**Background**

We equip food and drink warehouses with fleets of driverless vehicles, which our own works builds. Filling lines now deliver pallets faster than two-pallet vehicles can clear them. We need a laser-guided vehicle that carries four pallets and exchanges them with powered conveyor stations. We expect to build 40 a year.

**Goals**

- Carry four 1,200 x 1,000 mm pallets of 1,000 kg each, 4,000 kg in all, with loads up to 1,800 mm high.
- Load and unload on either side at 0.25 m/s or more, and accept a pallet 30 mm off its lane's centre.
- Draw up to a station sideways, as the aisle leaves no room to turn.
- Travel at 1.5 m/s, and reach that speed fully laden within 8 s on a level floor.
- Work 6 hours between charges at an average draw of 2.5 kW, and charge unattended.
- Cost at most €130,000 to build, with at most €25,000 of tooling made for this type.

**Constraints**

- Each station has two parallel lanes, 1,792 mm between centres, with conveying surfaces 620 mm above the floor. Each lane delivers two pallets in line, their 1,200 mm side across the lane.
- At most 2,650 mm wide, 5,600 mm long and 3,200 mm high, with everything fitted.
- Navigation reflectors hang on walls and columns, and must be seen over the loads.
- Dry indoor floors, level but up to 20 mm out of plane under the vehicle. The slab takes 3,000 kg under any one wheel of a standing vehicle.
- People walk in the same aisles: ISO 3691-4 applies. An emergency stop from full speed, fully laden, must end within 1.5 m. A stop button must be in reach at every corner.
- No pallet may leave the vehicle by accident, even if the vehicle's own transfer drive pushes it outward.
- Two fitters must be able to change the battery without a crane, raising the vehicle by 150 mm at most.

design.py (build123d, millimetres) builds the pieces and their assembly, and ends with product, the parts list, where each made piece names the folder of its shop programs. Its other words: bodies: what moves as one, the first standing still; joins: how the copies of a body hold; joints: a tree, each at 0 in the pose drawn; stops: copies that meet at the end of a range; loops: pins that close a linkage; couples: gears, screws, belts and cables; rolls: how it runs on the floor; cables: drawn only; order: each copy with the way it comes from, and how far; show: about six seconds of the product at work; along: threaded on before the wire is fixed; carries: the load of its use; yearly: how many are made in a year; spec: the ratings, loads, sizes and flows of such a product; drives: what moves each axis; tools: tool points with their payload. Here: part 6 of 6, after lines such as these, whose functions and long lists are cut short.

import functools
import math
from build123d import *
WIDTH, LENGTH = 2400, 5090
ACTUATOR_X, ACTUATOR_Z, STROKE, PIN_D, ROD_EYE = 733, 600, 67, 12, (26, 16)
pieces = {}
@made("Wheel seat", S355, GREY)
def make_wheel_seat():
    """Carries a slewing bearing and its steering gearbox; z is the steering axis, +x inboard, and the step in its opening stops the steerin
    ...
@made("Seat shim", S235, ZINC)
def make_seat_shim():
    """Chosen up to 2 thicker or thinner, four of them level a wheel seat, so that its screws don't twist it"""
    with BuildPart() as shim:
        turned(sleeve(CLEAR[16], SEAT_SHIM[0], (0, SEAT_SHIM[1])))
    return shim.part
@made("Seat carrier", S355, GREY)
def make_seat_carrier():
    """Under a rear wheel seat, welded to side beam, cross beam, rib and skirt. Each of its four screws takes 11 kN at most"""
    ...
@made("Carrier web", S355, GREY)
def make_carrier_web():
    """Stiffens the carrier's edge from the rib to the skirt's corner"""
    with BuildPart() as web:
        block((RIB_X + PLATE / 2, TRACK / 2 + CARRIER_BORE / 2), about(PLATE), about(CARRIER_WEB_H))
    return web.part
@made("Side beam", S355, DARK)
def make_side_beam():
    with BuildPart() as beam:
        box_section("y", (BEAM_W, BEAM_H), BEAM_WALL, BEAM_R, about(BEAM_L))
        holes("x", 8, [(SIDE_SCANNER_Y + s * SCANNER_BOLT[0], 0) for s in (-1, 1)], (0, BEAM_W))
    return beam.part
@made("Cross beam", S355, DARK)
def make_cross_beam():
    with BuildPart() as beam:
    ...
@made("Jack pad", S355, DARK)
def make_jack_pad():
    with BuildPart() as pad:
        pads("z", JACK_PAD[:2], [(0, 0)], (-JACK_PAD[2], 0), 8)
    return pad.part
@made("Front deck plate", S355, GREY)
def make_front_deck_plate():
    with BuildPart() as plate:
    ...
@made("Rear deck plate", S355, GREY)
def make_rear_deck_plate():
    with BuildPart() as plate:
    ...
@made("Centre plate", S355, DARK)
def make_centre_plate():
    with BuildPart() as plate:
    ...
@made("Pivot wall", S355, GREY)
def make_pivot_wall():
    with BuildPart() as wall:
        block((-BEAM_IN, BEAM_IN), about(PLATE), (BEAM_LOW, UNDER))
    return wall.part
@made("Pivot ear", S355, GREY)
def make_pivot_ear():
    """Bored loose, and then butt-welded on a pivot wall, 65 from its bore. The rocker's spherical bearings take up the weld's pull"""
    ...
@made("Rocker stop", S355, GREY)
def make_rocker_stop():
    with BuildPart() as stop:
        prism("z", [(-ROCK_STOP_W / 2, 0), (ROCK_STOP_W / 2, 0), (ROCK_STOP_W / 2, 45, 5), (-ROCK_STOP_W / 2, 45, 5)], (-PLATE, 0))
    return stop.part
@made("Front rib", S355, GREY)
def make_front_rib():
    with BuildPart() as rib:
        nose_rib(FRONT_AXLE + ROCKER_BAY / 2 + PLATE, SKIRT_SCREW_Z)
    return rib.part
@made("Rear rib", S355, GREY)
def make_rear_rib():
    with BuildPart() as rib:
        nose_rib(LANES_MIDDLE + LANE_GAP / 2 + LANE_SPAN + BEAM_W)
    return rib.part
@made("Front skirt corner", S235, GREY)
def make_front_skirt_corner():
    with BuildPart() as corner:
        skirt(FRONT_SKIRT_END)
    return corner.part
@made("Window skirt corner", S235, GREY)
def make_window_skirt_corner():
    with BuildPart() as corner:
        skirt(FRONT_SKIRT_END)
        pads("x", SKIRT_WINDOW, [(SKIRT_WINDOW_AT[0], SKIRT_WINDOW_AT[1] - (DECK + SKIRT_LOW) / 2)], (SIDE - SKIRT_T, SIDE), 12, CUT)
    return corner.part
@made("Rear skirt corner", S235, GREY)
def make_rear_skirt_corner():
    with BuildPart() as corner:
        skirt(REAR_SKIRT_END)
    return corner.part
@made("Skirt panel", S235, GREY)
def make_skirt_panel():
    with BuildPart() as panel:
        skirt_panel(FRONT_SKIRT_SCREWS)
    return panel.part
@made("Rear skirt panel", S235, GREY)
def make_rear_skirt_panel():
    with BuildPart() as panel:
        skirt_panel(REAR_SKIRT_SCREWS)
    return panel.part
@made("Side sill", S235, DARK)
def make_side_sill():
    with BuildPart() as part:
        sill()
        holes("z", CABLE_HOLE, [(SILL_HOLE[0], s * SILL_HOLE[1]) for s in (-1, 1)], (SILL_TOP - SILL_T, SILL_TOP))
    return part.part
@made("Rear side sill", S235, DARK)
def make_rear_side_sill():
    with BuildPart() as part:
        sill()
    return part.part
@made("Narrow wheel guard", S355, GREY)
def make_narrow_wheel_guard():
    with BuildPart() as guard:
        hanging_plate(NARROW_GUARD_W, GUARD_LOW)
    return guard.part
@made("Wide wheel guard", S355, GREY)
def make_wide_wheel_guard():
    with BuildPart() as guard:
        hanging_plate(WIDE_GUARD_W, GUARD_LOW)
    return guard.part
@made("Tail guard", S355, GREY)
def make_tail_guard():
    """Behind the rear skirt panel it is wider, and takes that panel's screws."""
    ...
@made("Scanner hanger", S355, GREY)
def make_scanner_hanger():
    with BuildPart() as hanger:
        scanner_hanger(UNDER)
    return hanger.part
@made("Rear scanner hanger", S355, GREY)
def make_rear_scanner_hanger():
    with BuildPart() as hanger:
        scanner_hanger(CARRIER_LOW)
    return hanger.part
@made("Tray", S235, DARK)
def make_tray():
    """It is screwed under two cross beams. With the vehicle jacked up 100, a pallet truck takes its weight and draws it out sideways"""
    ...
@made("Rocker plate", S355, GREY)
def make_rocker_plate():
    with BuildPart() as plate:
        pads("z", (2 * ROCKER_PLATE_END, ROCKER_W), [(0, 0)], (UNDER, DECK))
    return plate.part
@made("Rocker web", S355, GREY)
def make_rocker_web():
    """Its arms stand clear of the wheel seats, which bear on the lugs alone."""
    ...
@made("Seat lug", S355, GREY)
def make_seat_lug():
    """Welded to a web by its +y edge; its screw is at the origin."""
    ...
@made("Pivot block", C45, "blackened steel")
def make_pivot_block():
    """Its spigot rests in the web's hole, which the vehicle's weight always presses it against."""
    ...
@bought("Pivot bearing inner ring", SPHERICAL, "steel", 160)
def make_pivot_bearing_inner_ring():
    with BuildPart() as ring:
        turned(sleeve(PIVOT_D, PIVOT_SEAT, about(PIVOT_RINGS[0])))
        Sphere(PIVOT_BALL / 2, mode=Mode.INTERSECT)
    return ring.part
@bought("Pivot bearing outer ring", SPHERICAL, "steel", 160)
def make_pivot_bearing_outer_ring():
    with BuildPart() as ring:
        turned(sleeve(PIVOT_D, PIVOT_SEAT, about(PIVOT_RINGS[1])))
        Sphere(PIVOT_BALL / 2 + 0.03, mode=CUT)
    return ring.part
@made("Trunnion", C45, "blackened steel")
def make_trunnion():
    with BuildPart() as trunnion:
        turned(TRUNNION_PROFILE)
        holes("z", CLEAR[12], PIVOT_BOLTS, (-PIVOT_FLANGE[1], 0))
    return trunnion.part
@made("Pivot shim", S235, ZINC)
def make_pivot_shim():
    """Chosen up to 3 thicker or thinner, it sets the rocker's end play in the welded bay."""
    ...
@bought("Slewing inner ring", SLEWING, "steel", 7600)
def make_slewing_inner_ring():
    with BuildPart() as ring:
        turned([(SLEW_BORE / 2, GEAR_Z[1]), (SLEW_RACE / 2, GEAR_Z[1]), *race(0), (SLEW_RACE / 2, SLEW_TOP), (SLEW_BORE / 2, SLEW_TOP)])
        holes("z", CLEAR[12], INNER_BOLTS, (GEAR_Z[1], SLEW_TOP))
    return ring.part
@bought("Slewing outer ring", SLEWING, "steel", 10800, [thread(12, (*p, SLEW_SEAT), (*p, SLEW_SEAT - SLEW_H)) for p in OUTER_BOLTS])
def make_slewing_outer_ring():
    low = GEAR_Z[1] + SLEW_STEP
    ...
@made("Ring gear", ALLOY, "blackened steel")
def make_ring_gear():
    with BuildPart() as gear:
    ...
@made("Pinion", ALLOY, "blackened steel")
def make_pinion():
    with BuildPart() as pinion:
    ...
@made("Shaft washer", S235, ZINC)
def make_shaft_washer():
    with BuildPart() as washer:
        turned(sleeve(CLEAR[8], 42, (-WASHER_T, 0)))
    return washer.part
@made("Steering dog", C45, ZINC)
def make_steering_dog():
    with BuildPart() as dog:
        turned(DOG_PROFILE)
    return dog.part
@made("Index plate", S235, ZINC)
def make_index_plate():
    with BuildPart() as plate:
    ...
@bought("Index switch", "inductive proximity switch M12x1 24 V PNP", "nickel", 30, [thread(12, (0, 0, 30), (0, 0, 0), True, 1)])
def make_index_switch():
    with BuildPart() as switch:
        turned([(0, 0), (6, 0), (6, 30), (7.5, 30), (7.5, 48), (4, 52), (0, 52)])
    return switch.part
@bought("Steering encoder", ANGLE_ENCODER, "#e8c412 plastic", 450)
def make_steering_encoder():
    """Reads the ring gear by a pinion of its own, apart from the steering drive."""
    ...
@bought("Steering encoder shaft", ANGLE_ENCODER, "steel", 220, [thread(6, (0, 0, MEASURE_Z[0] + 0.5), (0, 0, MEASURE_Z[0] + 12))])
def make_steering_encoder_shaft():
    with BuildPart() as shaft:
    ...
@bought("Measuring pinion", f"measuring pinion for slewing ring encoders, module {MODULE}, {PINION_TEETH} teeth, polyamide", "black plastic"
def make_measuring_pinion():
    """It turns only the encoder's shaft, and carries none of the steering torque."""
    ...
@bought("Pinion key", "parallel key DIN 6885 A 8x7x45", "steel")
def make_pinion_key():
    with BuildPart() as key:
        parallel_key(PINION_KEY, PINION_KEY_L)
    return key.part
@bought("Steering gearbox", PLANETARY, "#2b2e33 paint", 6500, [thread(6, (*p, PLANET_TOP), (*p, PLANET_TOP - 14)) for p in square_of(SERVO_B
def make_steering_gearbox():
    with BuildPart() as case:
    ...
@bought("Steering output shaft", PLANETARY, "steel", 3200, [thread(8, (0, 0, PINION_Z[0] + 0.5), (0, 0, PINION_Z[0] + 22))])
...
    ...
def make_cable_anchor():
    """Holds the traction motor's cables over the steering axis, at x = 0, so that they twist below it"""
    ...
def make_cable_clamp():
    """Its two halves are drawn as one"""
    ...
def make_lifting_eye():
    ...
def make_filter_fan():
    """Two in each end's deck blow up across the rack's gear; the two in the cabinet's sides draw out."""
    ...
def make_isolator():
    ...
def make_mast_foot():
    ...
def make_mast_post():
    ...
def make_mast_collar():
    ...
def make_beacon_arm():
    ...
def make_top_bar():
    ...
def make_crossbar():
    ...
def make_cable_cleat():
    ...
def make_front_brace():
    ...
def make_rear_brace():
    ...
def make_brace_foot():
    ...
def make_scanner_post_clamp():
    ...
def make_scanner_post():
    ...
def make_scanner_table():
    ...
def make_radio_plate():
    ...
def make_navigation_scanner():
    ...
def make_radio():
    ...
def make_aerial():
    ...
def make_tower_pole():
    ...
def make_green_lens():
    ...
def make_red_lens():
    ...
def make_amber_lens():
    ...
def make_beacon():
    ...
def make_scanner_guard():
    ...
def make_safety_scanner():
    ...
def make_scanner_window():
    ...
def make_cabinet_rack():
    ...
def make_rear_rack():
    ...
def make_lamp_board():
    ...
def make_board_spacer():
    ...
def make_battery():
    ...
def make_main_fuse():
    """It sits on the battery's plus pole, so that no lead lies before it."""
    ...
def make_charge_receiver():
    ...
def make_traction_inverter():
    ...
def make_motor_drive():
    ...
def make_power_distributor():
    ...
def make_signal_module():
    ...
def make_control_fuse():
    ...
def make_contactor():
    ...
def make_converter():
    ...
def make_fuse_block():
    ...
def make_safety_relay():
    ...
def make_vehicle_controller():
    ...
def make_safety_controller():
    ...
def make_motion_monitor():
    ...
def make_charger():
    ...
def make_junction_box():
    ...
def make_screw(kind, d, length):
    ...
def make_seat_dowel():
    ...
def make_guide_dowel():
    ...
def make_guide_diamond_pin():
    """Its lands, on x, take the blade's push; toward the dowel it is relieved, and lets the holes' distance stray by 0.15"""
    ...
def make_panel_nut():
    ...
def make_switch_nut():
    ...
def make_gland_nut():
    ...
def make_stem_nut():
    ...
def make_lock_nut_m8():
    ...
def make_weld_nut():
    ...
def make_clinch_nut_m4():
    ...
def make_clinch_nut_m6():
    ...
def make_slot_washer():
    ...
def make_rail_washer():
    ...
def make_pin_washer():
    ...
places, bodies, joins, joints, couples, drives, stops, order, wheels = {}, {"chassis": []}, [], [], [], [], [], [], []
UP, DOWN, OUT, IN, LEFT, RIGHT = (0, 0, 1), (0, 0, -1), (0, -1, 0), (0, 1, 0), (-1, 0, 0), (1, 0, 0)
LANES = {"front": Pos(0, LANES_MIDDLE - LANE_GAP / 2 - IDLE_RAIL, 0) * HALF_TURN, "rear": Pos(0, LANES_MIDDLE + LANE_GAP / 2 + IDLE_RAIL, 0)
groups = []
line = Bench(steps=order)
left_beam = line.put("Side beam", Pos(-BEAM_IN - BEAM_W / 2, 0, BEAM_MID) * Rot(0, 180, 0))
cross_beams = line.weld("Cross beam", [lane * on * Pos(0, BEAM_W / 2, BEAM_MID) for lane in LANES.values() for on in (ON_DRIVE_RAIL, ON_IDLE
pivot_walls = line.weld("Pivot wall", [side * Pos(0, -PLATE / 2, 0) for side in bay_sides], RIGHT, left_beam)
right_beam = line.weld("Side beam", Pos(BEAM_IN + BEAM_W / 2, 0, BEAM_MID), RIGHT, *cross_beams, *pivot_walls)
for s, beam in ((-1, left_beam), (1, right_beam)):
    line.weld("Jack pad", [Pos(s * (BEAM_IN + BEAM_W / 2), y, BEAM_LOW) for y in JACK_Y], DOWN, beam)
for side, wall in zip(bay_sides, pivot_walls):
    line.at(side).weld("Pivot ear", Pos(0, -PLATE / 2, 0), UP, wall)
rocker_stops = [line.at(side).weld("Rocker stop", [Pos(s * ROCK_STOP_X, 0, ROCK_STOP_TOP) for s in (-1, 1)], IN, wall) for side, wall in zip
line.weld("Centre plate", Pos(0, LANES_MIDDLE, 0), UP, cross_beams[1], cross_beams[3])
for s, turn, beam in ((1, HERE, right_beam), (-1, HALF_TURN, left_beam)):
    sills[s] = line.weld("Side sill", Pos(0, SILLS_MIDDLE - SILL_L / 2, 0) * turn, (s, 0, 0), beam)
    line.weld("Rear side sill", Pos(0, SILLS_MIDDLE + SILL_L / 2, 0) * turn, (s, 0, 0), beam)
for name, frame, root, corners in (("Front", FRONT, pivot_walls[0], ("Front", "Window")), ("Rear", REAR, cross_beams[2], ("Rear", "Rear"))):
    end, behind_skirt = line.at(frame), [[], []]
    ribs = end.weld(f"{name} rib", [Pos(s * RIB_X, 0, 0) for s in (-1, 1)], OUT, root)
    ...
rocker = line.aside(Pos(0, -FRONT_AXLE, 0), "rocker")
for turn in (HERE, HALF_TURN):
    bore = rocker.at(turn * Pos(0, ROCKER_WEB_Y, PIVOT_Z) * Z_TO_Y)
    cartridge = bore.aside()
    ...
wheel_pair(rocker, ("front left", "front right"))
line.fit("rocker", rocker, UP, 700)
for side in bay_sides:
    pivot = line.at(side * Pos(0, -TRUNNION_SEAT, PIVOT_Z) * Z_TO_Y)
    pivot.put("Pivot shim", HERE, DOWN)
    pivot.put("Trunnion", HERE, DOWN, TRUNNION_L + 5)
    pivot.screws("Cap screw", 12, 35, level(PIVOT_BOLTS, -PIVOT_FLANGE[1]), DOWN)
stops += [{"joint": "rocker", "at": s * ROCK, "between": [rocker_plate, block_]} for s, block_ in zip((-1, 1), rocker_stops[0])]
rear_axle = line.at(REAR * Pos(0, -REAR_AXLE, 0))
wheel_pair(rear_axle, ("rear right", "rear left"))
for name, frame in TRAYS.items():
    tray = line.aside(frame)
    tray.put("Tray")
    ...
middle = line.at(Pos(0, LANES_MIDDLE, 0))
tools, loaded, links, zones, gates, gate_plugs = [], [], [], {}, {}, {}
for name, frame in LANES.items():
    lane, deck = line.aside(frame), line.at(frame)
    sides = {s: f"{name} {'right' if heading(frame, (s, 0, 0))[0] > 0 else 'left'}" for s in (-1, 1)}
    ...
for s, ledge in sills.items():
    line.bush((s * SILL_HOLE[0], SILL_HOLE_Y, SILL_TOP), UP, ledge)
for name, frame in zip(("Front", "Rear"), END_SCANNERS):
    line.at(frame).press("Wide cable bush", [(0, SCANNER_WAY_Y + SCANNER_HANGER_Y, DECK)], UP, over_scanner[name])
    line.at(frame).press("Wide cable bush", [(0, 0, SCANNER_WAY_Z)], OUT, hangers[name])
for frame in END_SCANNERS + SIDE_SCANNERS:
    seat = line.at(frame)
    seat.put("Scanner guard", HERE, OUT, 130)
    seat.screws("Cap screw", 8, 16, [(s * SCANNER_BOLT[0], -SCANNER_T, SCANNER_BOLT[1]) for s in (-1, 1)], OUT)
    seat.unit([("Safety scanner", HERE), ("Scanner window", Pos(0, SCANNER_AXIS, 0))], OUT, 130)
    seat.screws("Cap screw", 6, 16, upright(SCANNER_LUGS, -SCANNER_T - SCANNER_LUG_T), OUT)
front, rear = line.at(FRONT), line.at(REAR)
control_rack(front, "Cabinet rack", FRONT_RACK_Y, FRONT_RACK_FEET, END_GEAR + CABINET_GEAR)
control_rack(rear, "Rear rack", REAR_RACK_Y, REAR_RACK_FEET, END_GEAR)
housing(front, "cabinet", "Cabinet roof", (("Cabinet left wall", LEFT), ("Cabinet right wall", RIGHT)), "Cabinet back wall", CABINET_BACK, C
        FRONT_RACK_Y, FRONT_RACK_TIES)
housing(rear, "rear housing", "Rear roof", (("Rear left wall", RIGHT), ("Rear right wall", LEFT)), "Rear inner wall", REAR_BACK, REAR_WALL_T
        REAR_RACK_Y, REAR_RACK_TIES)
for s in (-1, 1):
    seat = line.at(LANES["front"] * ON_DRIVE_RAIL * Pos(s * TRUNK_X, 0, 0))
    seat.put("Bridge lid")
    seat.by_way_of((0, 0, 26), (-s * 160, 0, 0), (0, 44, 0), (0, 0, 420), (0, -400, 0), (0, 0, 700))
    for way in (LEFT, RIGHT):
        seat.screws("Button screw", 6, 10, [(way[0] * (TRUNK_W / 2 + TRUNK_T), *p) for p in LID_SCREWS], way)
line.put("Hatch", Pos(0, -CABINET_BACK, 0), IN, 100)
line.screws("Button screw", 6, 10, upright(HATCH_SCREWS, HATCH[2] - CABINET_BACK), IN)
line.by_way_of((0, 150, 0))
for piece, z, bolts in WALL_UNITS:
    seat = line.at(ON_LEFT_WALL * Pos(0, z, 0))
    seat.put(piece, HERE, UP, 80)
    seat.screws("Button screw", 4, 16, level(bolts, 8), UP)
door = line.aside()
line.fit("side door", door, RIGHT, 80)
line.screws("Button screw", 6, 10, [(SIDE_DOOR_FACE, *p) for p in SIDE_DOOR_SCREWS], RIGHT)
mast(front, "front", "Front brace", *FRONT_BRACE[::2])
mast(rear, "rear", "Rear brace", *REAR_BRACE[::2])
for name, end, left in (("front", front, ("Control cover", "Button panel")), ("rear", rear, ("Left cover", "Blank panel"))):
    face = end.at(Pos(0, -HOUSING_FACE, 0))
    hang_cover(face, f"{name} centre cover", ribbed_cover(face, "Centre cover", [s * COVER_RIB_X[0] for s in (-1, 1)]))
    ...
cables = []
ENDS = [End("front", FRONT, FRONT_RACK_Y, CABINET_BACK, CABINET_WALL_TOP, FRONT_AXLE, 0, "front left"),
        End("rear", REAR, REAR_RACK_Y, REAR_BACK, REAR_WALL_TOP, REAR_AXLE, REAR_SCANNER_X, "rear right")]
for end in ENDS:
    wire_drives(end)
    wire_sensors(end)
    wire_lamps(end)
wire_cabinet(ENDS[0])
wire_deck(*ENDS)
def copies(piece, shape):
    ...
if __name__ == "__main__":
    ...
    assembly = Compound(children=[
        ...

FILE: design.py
        *copies("Drive input pinion", make_drive_input_pinion()),  # Drive input pinion
        *copies("Drive layshaft", make_drive_layshaft()),  # Drive layshaft
        *copies("Drive output shaft", make_drive_output_shaft()),  # Drive output shaft
        *copies("Tapered bearing cone", make_tapered_bearing_cone()),  # Tapered bearing cone
        *copies("Tapered bearing cup", make_tapered_bearing_cup()),  # Tapered bearing cup
        *copies("Shaft seal", make_shaft_seal()),  # Shaft seal
        *copies("Traction stator", make_traction_stator()),  # Traction stator
        *copies("Traction rotor", make_traction_rotor()),  # Traction rotor
        *copies("Brake body", make_brake_body()),  # Brake body
        *copies("Brake disc", make_brake_disc()),  # Brake disc
        *copies("Motor encoder", make_motor_encoder()),  # Motor encoder
        *copies("Motor encoder hub", make_motor_encoder_hub()),  # Motor encoder hub
        *copies("Fork plate", make_fork_plate()),  # Fork plate
        *copies("Fork cheek", make_fork_cheek()),  # Fork cheek
        *copies("Idle hub", make_idle_hub()),  # Idle hub
        *copies("Idle axle", make_idle_axle()),  # Idle axle
        *copies("Axle washer", make_axle_washer()),  # Axle washer
        *copies("Inner spacer", make_inner_spacer()),  # Inner spacer
        *copies("Outer spacer", make_outer_spacer()),  # Outer spacer
        *copies("Wheel bearing inner ring", make_wheel_bearing_inner_ring()),  # Wheel bearing inner ring
        *copies("Wheel bearing outer ring", make_wheel_bearing_outer_ring()),  # Wheel bearing outer ring
        *copies("Roller tube", make_roller_tube()),  # Roller tube
        *copies("Sprocket hub", make_sprocket_hub()),  # Sprocket hub
        *copies("End hub", make_end_hub()),  # End hub
        *copies("Roller axle", make_roller_axle()),  # Roller axle
        *copies("Wave washer", make_wave_washer()),  # Wave washer
        *copies("Circlip", make_circlip()),  # Circlip
        *copies("Roller bearing inner ring", make_roller_bearing_inner_ring()),  # Roller bearing inner ring
        *copies("Roller bearing outer ring", make_roller_bearing_outer_ring()),  # Roller bearing outer ring
        *copies("Roller chain", make_roller_chain()),  # Roller chain
        *copies("Drive chain", make_drive_chain()),  # Drive chain
        *copies("Drive sprocket", make_drive_sprocket()),  # Drive sprocket
        *copies("Shaft key", make_shaft_key()),  # Shaft key
        *copies("Drive rail", make_drive_rail()),  # Drive rail
        *copies("Idle rail", make_idle_rail()),  # Idle rail
        *copies("Chain pan", make_chain_pan()),  # Chain pan

        *copies("Chain guard", make_chain_guard()),  # Chain guard
        *copies("Side guide", make_side_guide()),  # Side guide
        *copies("Zone sensor", make_zone_sensor()),  # Zone sensor
        *copies("Cable trunk", make_cable_trunk()),  # Cable trunk
        *copies("Trunk bridge", make_trunk_bridge()),  # Trunk bridge
        *copies("Bridge lid", make_bridge_lid()),  # Bridge lid
        *copies("Rail edge trim", make_rail_edge_trim()),  # Rail edge trim
        *copies("Trunk edge trim", make_trunk_edge_trim()),  # Trunk edge trim
        *copies("Motor plate", make_motor_plate()),  # Motor plate
        *copies("Chain hood", make_chain_hood()),  # Chain hood
        *copies("Roller gearmotor", make_roller_gearmotor()),  # Roller gearmotor
        *copies("Gearmotor shaft", make_gearmotor_shaft()),  # Gearmotor shaft
        *copies("Stop blade", make_stop_blade()),  # Stop blade
        *copies("Stop guide", make_stop_guide()),  # Stop guide
        *copies("Stop apron", make_stop_apron()),  # Stop apron
        *copies("Stop shaft", make_stop_shaft()),  # Stop shaft
        *copies("Stop finger", make_stop_finger()),  # Stop finger
        *copies("Stop collar", make_stop_collar()),  # Stop collar
        *copies("Stop bearing", make_stop_bearing()),  # Stop bearing
        *copies("Stop lever", make_stop_lever()),  # Stop lever
        *copies("Actuator post", make_actuator_post()),  # Actuator post
        *copies("Actuator pin", make_actuator_pin()),  # Actuator pin
        *copies("Actuator case", make_actuator_case()),  # Actuator case
        *copies("Actuator rod", make_actuator_rod()),  # Actuator rod
        *copies("Photocell post", make_photocell_post()),  # Photocell post
        *copies("Edge photocell", make_edge_photocell()),  # Edge photocell
        *copies("Docking sensor", make_docking_sensor()),  # Docking sensor
        *copies("Arm foot", make_arm_foot()),  # Arm foot
        *copies("Arm post", make_arm_post()),  # Arm post
        *copies("Arm beam", make_arm_beam()),  # Arm beam
        *copies("Arm cap", make_arm_cap()),  # Arm cap
        *copies("Load sensor", make_load_sensor()),  # Load sensor
        *copies("Centre cover", make_centre_cover()),  # Centre cover
        *copies("Right cover", make_right_cover()),  # Right cover
        *copies("Left cover", make_left_cover()),  # Left cover
        *copies("Control cover", make_control_cover()),  # Control cover
        *copies("Cover rib", make_cover_rib()),  # Cover rib
        *copies("Blank panel", make_blank_panel()),  # Blank panel
        *copies("Pendant panel", make_pendant_panel()),  # Pendant panel
        *copies("Button panel", make_button_panel()),  # Button panel
        *copies("Lamp strip", make_lamp_strip()),  # Lamp strip
        *copies("Latch post", make_latch_post()),  # Latch post
        *copies("Strip post", make_strip_post()),  # Strip post
        *copies("Latch", make_latch()),  # Latch
        *copies("Stop button", make_stop_button()),  # Stop button
        *copies("Push button", make_push_button()),  # Push button
        *copies("Button nut", make_button_nut()),  # Button nut
        *copies("Indicator", make_indicator()),  # Indicator
        *copies("Corner light", make_corner_light()),  # Corner light
        *copies("Pendant peg", make_pendant_peg()),  # Pendant peg
        *copies("Cord gland", make_cord_gland()),  # Cord gland
        *copies("Pendant magnet", make_pendant_magnet()),  # Pendant magnet
        *copies("Pendant", make_pendant()),  # Pendant
        *copies("Pendant screen", make_pendant_screen()),  # Pendant screen
        *copies("Cabinet roof", make_cabinet_roof()),  # Cabinet roof
        *copies("Rear roof", make_rear_roof()),  # Rear roof
        *copies("Cabinet left wall", make_cabinet_left_wall()),  # Cabinet left wall
        *copies("Cabinet right wall", make_cabinet_right_wall()),  # Cabinet right wall
        *copies("Side door", make_side_door()),  # Side door
        *copies("Fan bezel", make_fan_bezel()),  # Fan bezel
        *copies("Rear left wall", make_rear_left_wall()),  # Rear left wall
        *copies("Rear right wall", make_rear_right_wall()),  # Rear right wall
        *copies("Cabinet back wall", make_cabinet_back_wall()),  # Cabinet back wall
        *copies("Hatch", make_hatch()),  # Hatch
        *copies("Rear inner wall", make_rear_inner_wall()),  # Rear inner wall
        *copies("Door frame", make_door_frame()),  # Door frame
        *copies("Cabinet rack bar", make_cabinet_rack_bar()),  # Cabinet rack bar
        *copies("Rear rack bar", make_rear_rack_bar()),  # Rear rack bar
        *copies("Roof bar", make_roof_bar()),  # Roof bar
        *copies("Wall duct", make_wall_duct()),  # Wall duct
        *copies("Brace bracket", make_brace_bracket()),  # Brace bracket
        *copies("Hook", make_hook()),  # Hook
        *copies("Hook foot", make_hook_foot()),  # Hook foot
        *copies("Cable entry", make_cable_entry()),  # Cable entry
        *copies("Cable bush", make_cable_bush()),  # Cable bush
        *copies("Wide cable bush", make_wide_cable_bush()),  # Wide cable bush
        *copies("Blind bush", make_blind_bush()),  # Blind bush
        *copies("Cable anchor", make_cable_anchor()),  # Cable anchor
        *copies("Cable clamp", make_cable_clamp()),  # Cable clamp
        *copies("Lifting eye", make_lifting_eye()),  # Lifting eye
        *copies("Filter fan", make_filter_fan()),  # Filter fan
        *copies("Isolator", make_isolator()),  # Isolator
        *copies("Mast foot", make_mast_foot()),  # Mast foot
        *copies("Mast post", make_mast_post()),  # Mast post
        *copies("Mast collar", make_mast_collar()),  # Mast collar
        *copies("Beacon arm", make_beacon_arm()),  # Beacon arm
        *copies("Top bar", make_top_bar()),  # Top bar
        *copies("Crossbar", make_crossbar()),  # Crossbar
        *copies("Cable cleat", make_cable_cleat()),  # Cable cleat
        *copies("Front brace", make_front_brace()),  # Front brace
        *copies("Rear brace", make_rear_brace()),  # Rear brace
        *copies("Brace foot", make_brace_foot()),  # Brace foot
        *copies("Scanner post clamp", make_scanner_post_clamp()),  # Scanner post clamp
        *copies("Scanner post", make_scanner_post()),  # Scanner post
        *copies("Scanner table", make_scanner_table()),  # Scanner table
        *copies("Radio plate", make_radio_plate()),  # Radio plate
        *copies("Navigation scanner", make_navigation_scanner()),  # Navigation scanner
        *copies("Radio", make_radio()),  # Radio
        *copies("Aerial", make_aerial()),  # Aerial
        *copies("Tower pole", make_tower_pole()),  # Tower pole
        *copies("Green lens", make_green_lens()),  # Green lens
        *copies("Red lens", make_red_lens()),  # Red lens
        *copies("Amber lens", make_amber_lens()),  # Amber lens
        *copies("Beacon", make_beacon()),  # Beacon
        *copies("Scanner guard", make_scanner_guard()),  # Scanner guard
        *copies("Safety scanner", make_safety_scanner()),  # Safety scanner
        *copies("Scanner window", make_scanner_window()),  # Scanner window
        *copies("Cabinet rack", make_cabinet_rack()),  # Cabinet rack
        *copies("Rear rack", make_rear_rack()),  # Rear rack
        *copies("Lamp board", make_lamp_board()),  # Lamp board
        *copies("Board spacer", make_board_spacer()),  # Board spacer
        *copies("Battery", make_battery()),  # Battery
        *copies("Charge receiver", make_charge_receiver()),  # Charge receiver
        *copies("Traction inverter", make_traction_inverter()),  # Traction inverter
        *copies("Motor drive", make_motor_drive()),  # Motor drive
        *copies("Power distributor", make_power_distributor()),  # Power distributor
        *copies("Signal module", make_signal_module()),  # Signal module
        *copies("Main fuse", make_main_fuse()),  # Main fuse
        *copies("Control fuse", make_control_fuse()),  # Control fuse
        *copies("Contactor", make_contactor()),  # Contactor
        *copies("Converter", make_converter()),  # Converter
        *copies("Fuse block", make_fuse_block()),  # Fuse block
        *copies("Safety relay", make_safety_relay()),  # Safety relay
        *copies("Vehicle controller", make_vehicle_controller()),  # Vehicle controller
        *copies("Safety controller", make_safety_controller()),  # Safety controller
        *copies("Motion monitor", make_motion_monitor()),  # Motion monitor
        *copies("Charger", make_charger()),  # Charger
        *copies("Junction box", make_junction_box()),  # Junction box
        *copies("Seat dowel", make_seat_dowel()),  # Seat dowel
        *copies("Guide dowel", make_guide_dowel()),  # Guide dowel

        *copies("Guide diamond pin", make_guide_diamond_pin()),  # Guide diamond pin
        *copies("Panel nut", make_panel_nut()),  # Panel nut
        *copies("Switch nut", make_switch_nut()),  # Switch nut
        *copies("Gland nut", make_gland_nut()),  # Gland nut
        *copies("Stem nut", make_stem_nut()),  # Stem nut
        *copies("Lock nut M8", make_lock_nut_m8()),  # Lock nut M8
        *copies("Weld nut", make_weld_nut()),  # Weld nut
        *copies("Clinch nut M4", make_clinch_nut_m4()),  # Clinch nut M4
        *copies("Clinch nut M6", make_clinch_nut_m6()),  # Clinch nut M6
        *copies("Slot washer", make_slot_washer()),  # Slot washer
        *copies("Rail washer", make_rail_washer()),  # Rail washer
        *copies("Pin washer", make_pin_washer()),  # Pin washer
        *copies("Cap screw M12x30", make_screw("Cap screw", 12, 30)),  # Cap screw M12x30
        *copies("Cap screw M12x80", make_screw("Cap screw", 12, 80)),  # Cap screw M12x80
        *copies("Cap screw M12x90", make_screw("Cap screw", 12, 90)),  # Cap screw M12x90
        *copies("Cap screw M8x30", make_screw("Cap screw", 8, 30)),  # Cap screw M8x30
        *copies("Cap screw M6x70", make_screw("Cap screw", 6, 70)),  # Cap screw M6x70
        *copies("Cap screw M4x12", make_screw("Cap screw", 4, 12)),  # Cap screw M4x12
        *copies("Sunk screw M12x45", make_screw("Sunk screw", 12, 45)),  # Sunk screw M12x45
        *copies("Cap screw M8x25", make_screw("Cap screw", 8, 25)),  # Cap screw M8x25
        *copies("Cap screw M6x20", make_screw("Cap screw", 6, 20)),  # Cap screw M6x20
        *copies("Cap screw M5x16", make_screw("Cap screw", 5, 16)),  # Cap screw M5x16
        *copies("Cap screw M12x35", make_screw("Cap screw", 12, 35)),  # Cap screw M12x35
        *copies("Cap screw M16x45", make_screw("Cap screw", 16, 45)),  # Cap screw M16x45
        *copies("Cap screw M10x25", make_screw("Cap screw", 10, 25)),  # Cap screw M10x25
        *copies("Cap screw M8x16", make_screw("Cap screw", 8, 16)),  # Cap screw M8x16
        *copies("Cap screw M10x20", make_screw("Cap screw", 10, 20)),  # Cap screw M10x20
        *copies("Cap screw M4x8", make_screw("Cap screw", 4, 8)),  # Cap screw M4x8
        *copies("Cap screw M6x16", make_screw("Cap screw", 6, 16)),  # Cap screw M6x16
        *copies("Button screw M6x10", make_screw("Button screw", 6, 10)),  # Button screw M6x10
        *copies("Button screw M6x12", make_screw("Button screw", 6, 12)),  # Button screw M6x12
        *copies("Cap screw M4x30", make_screw("Cap screw", 4, 30)),  # Cap screw M4x30
        *copies("Cap screw M8x20", make_screw("Cap screw", 8, 20)),  # Cap screw M8x20
        *copies("Set screw M6x8", make_screw("Set screw", 6, 8)),  # Set screw M6x8
        *copies("Cap screw M3x8", make_screw("Cap screw", 3, 8)),  # Cap screw M3x8
        *copies("Button screw M4x16", make_screw("Button screw", 4, 16)),  # Button screw M4x16
        *copies("Cap screw M6x35", make_screw("Cap screw", 6, 35)),  # Cap screw M6x35
        *copies("Cap screw M3x12", make_screw("Cap screw", 3, 12)),  # Cap screw M3x12
        *copies("Cap screw M6x12", make_screw("Cap screw", 6, 12)),  # Cap screw M6x12
        *copies("Cap screw M3x25", make_screw("Cap screw", 3, 25)),  # Cap screw M3x25
        *copies("Cap screw M5x25", make_screw("Cap screw", 5, 25)),  # Cap screw M5x25
        *copies("Cap screw M5x10", make_screw("Cap screw", 5, 10)),  # Cap screw M5x10
        *copies("Button screw M10x25", make_screw("Button screw", 10, 25)),  # Button screw M10x25
        *copies("Button screw M8x16", make_screw("Button screw", 8, 16)),  # Button screw M8x16
        *copies("Button screw M5x12", make_screw("Button screw", 5, 12)),  # Button screw M5x12
        *copies("Button screw M6x16", make_screw("Button screw", 6, 16)),  # Button screw M6x16
    ])

product = {
    "name": "Four-pallet laser-guided conveyor vehicle",
    "yearly": 40,
    "pieces": pieces,
    "bodies": bodies,
    "joins": joins,
    "joints": joints,
    "stops": stops,
    "loops": links,
    "couples": couples,
    "drives": drives,
    "tools": tools,
    "carries": loaded,
    "rolls": {"along": list(OUT), "wheels": wheels},
    "cables": cables,
    "order": groups + order,
    "show": [
        {"move": {"roll": 1200}, "seconds": 1.6},
        {"move": {f"{end} {side} steering": 90 for end in LANES for side in ("left", "right")}, "seconds": 1.5},
        {"move": {gates[f"{end} left"]: STROKE for end in LANES}, "seconds": 1.5},
        {"move": {zone: 1380 if name.startswith("rear") else -1380 for name, zone in zones.items()}, "seconds": 2, "steady": True},
        {"move": {**{gates[f"{end} left"]: 0 for end in LANES}, **{f"{end} {side} steering": 0 for end in LANES for side in ("left", "right")}}, "seconds": 1.5},
    ],
    "spec": {"size": [WIDTH, LENGTH, None], "grams": 4500000, "volts": 48, "watts": 2500, "run_hours": 6},
}
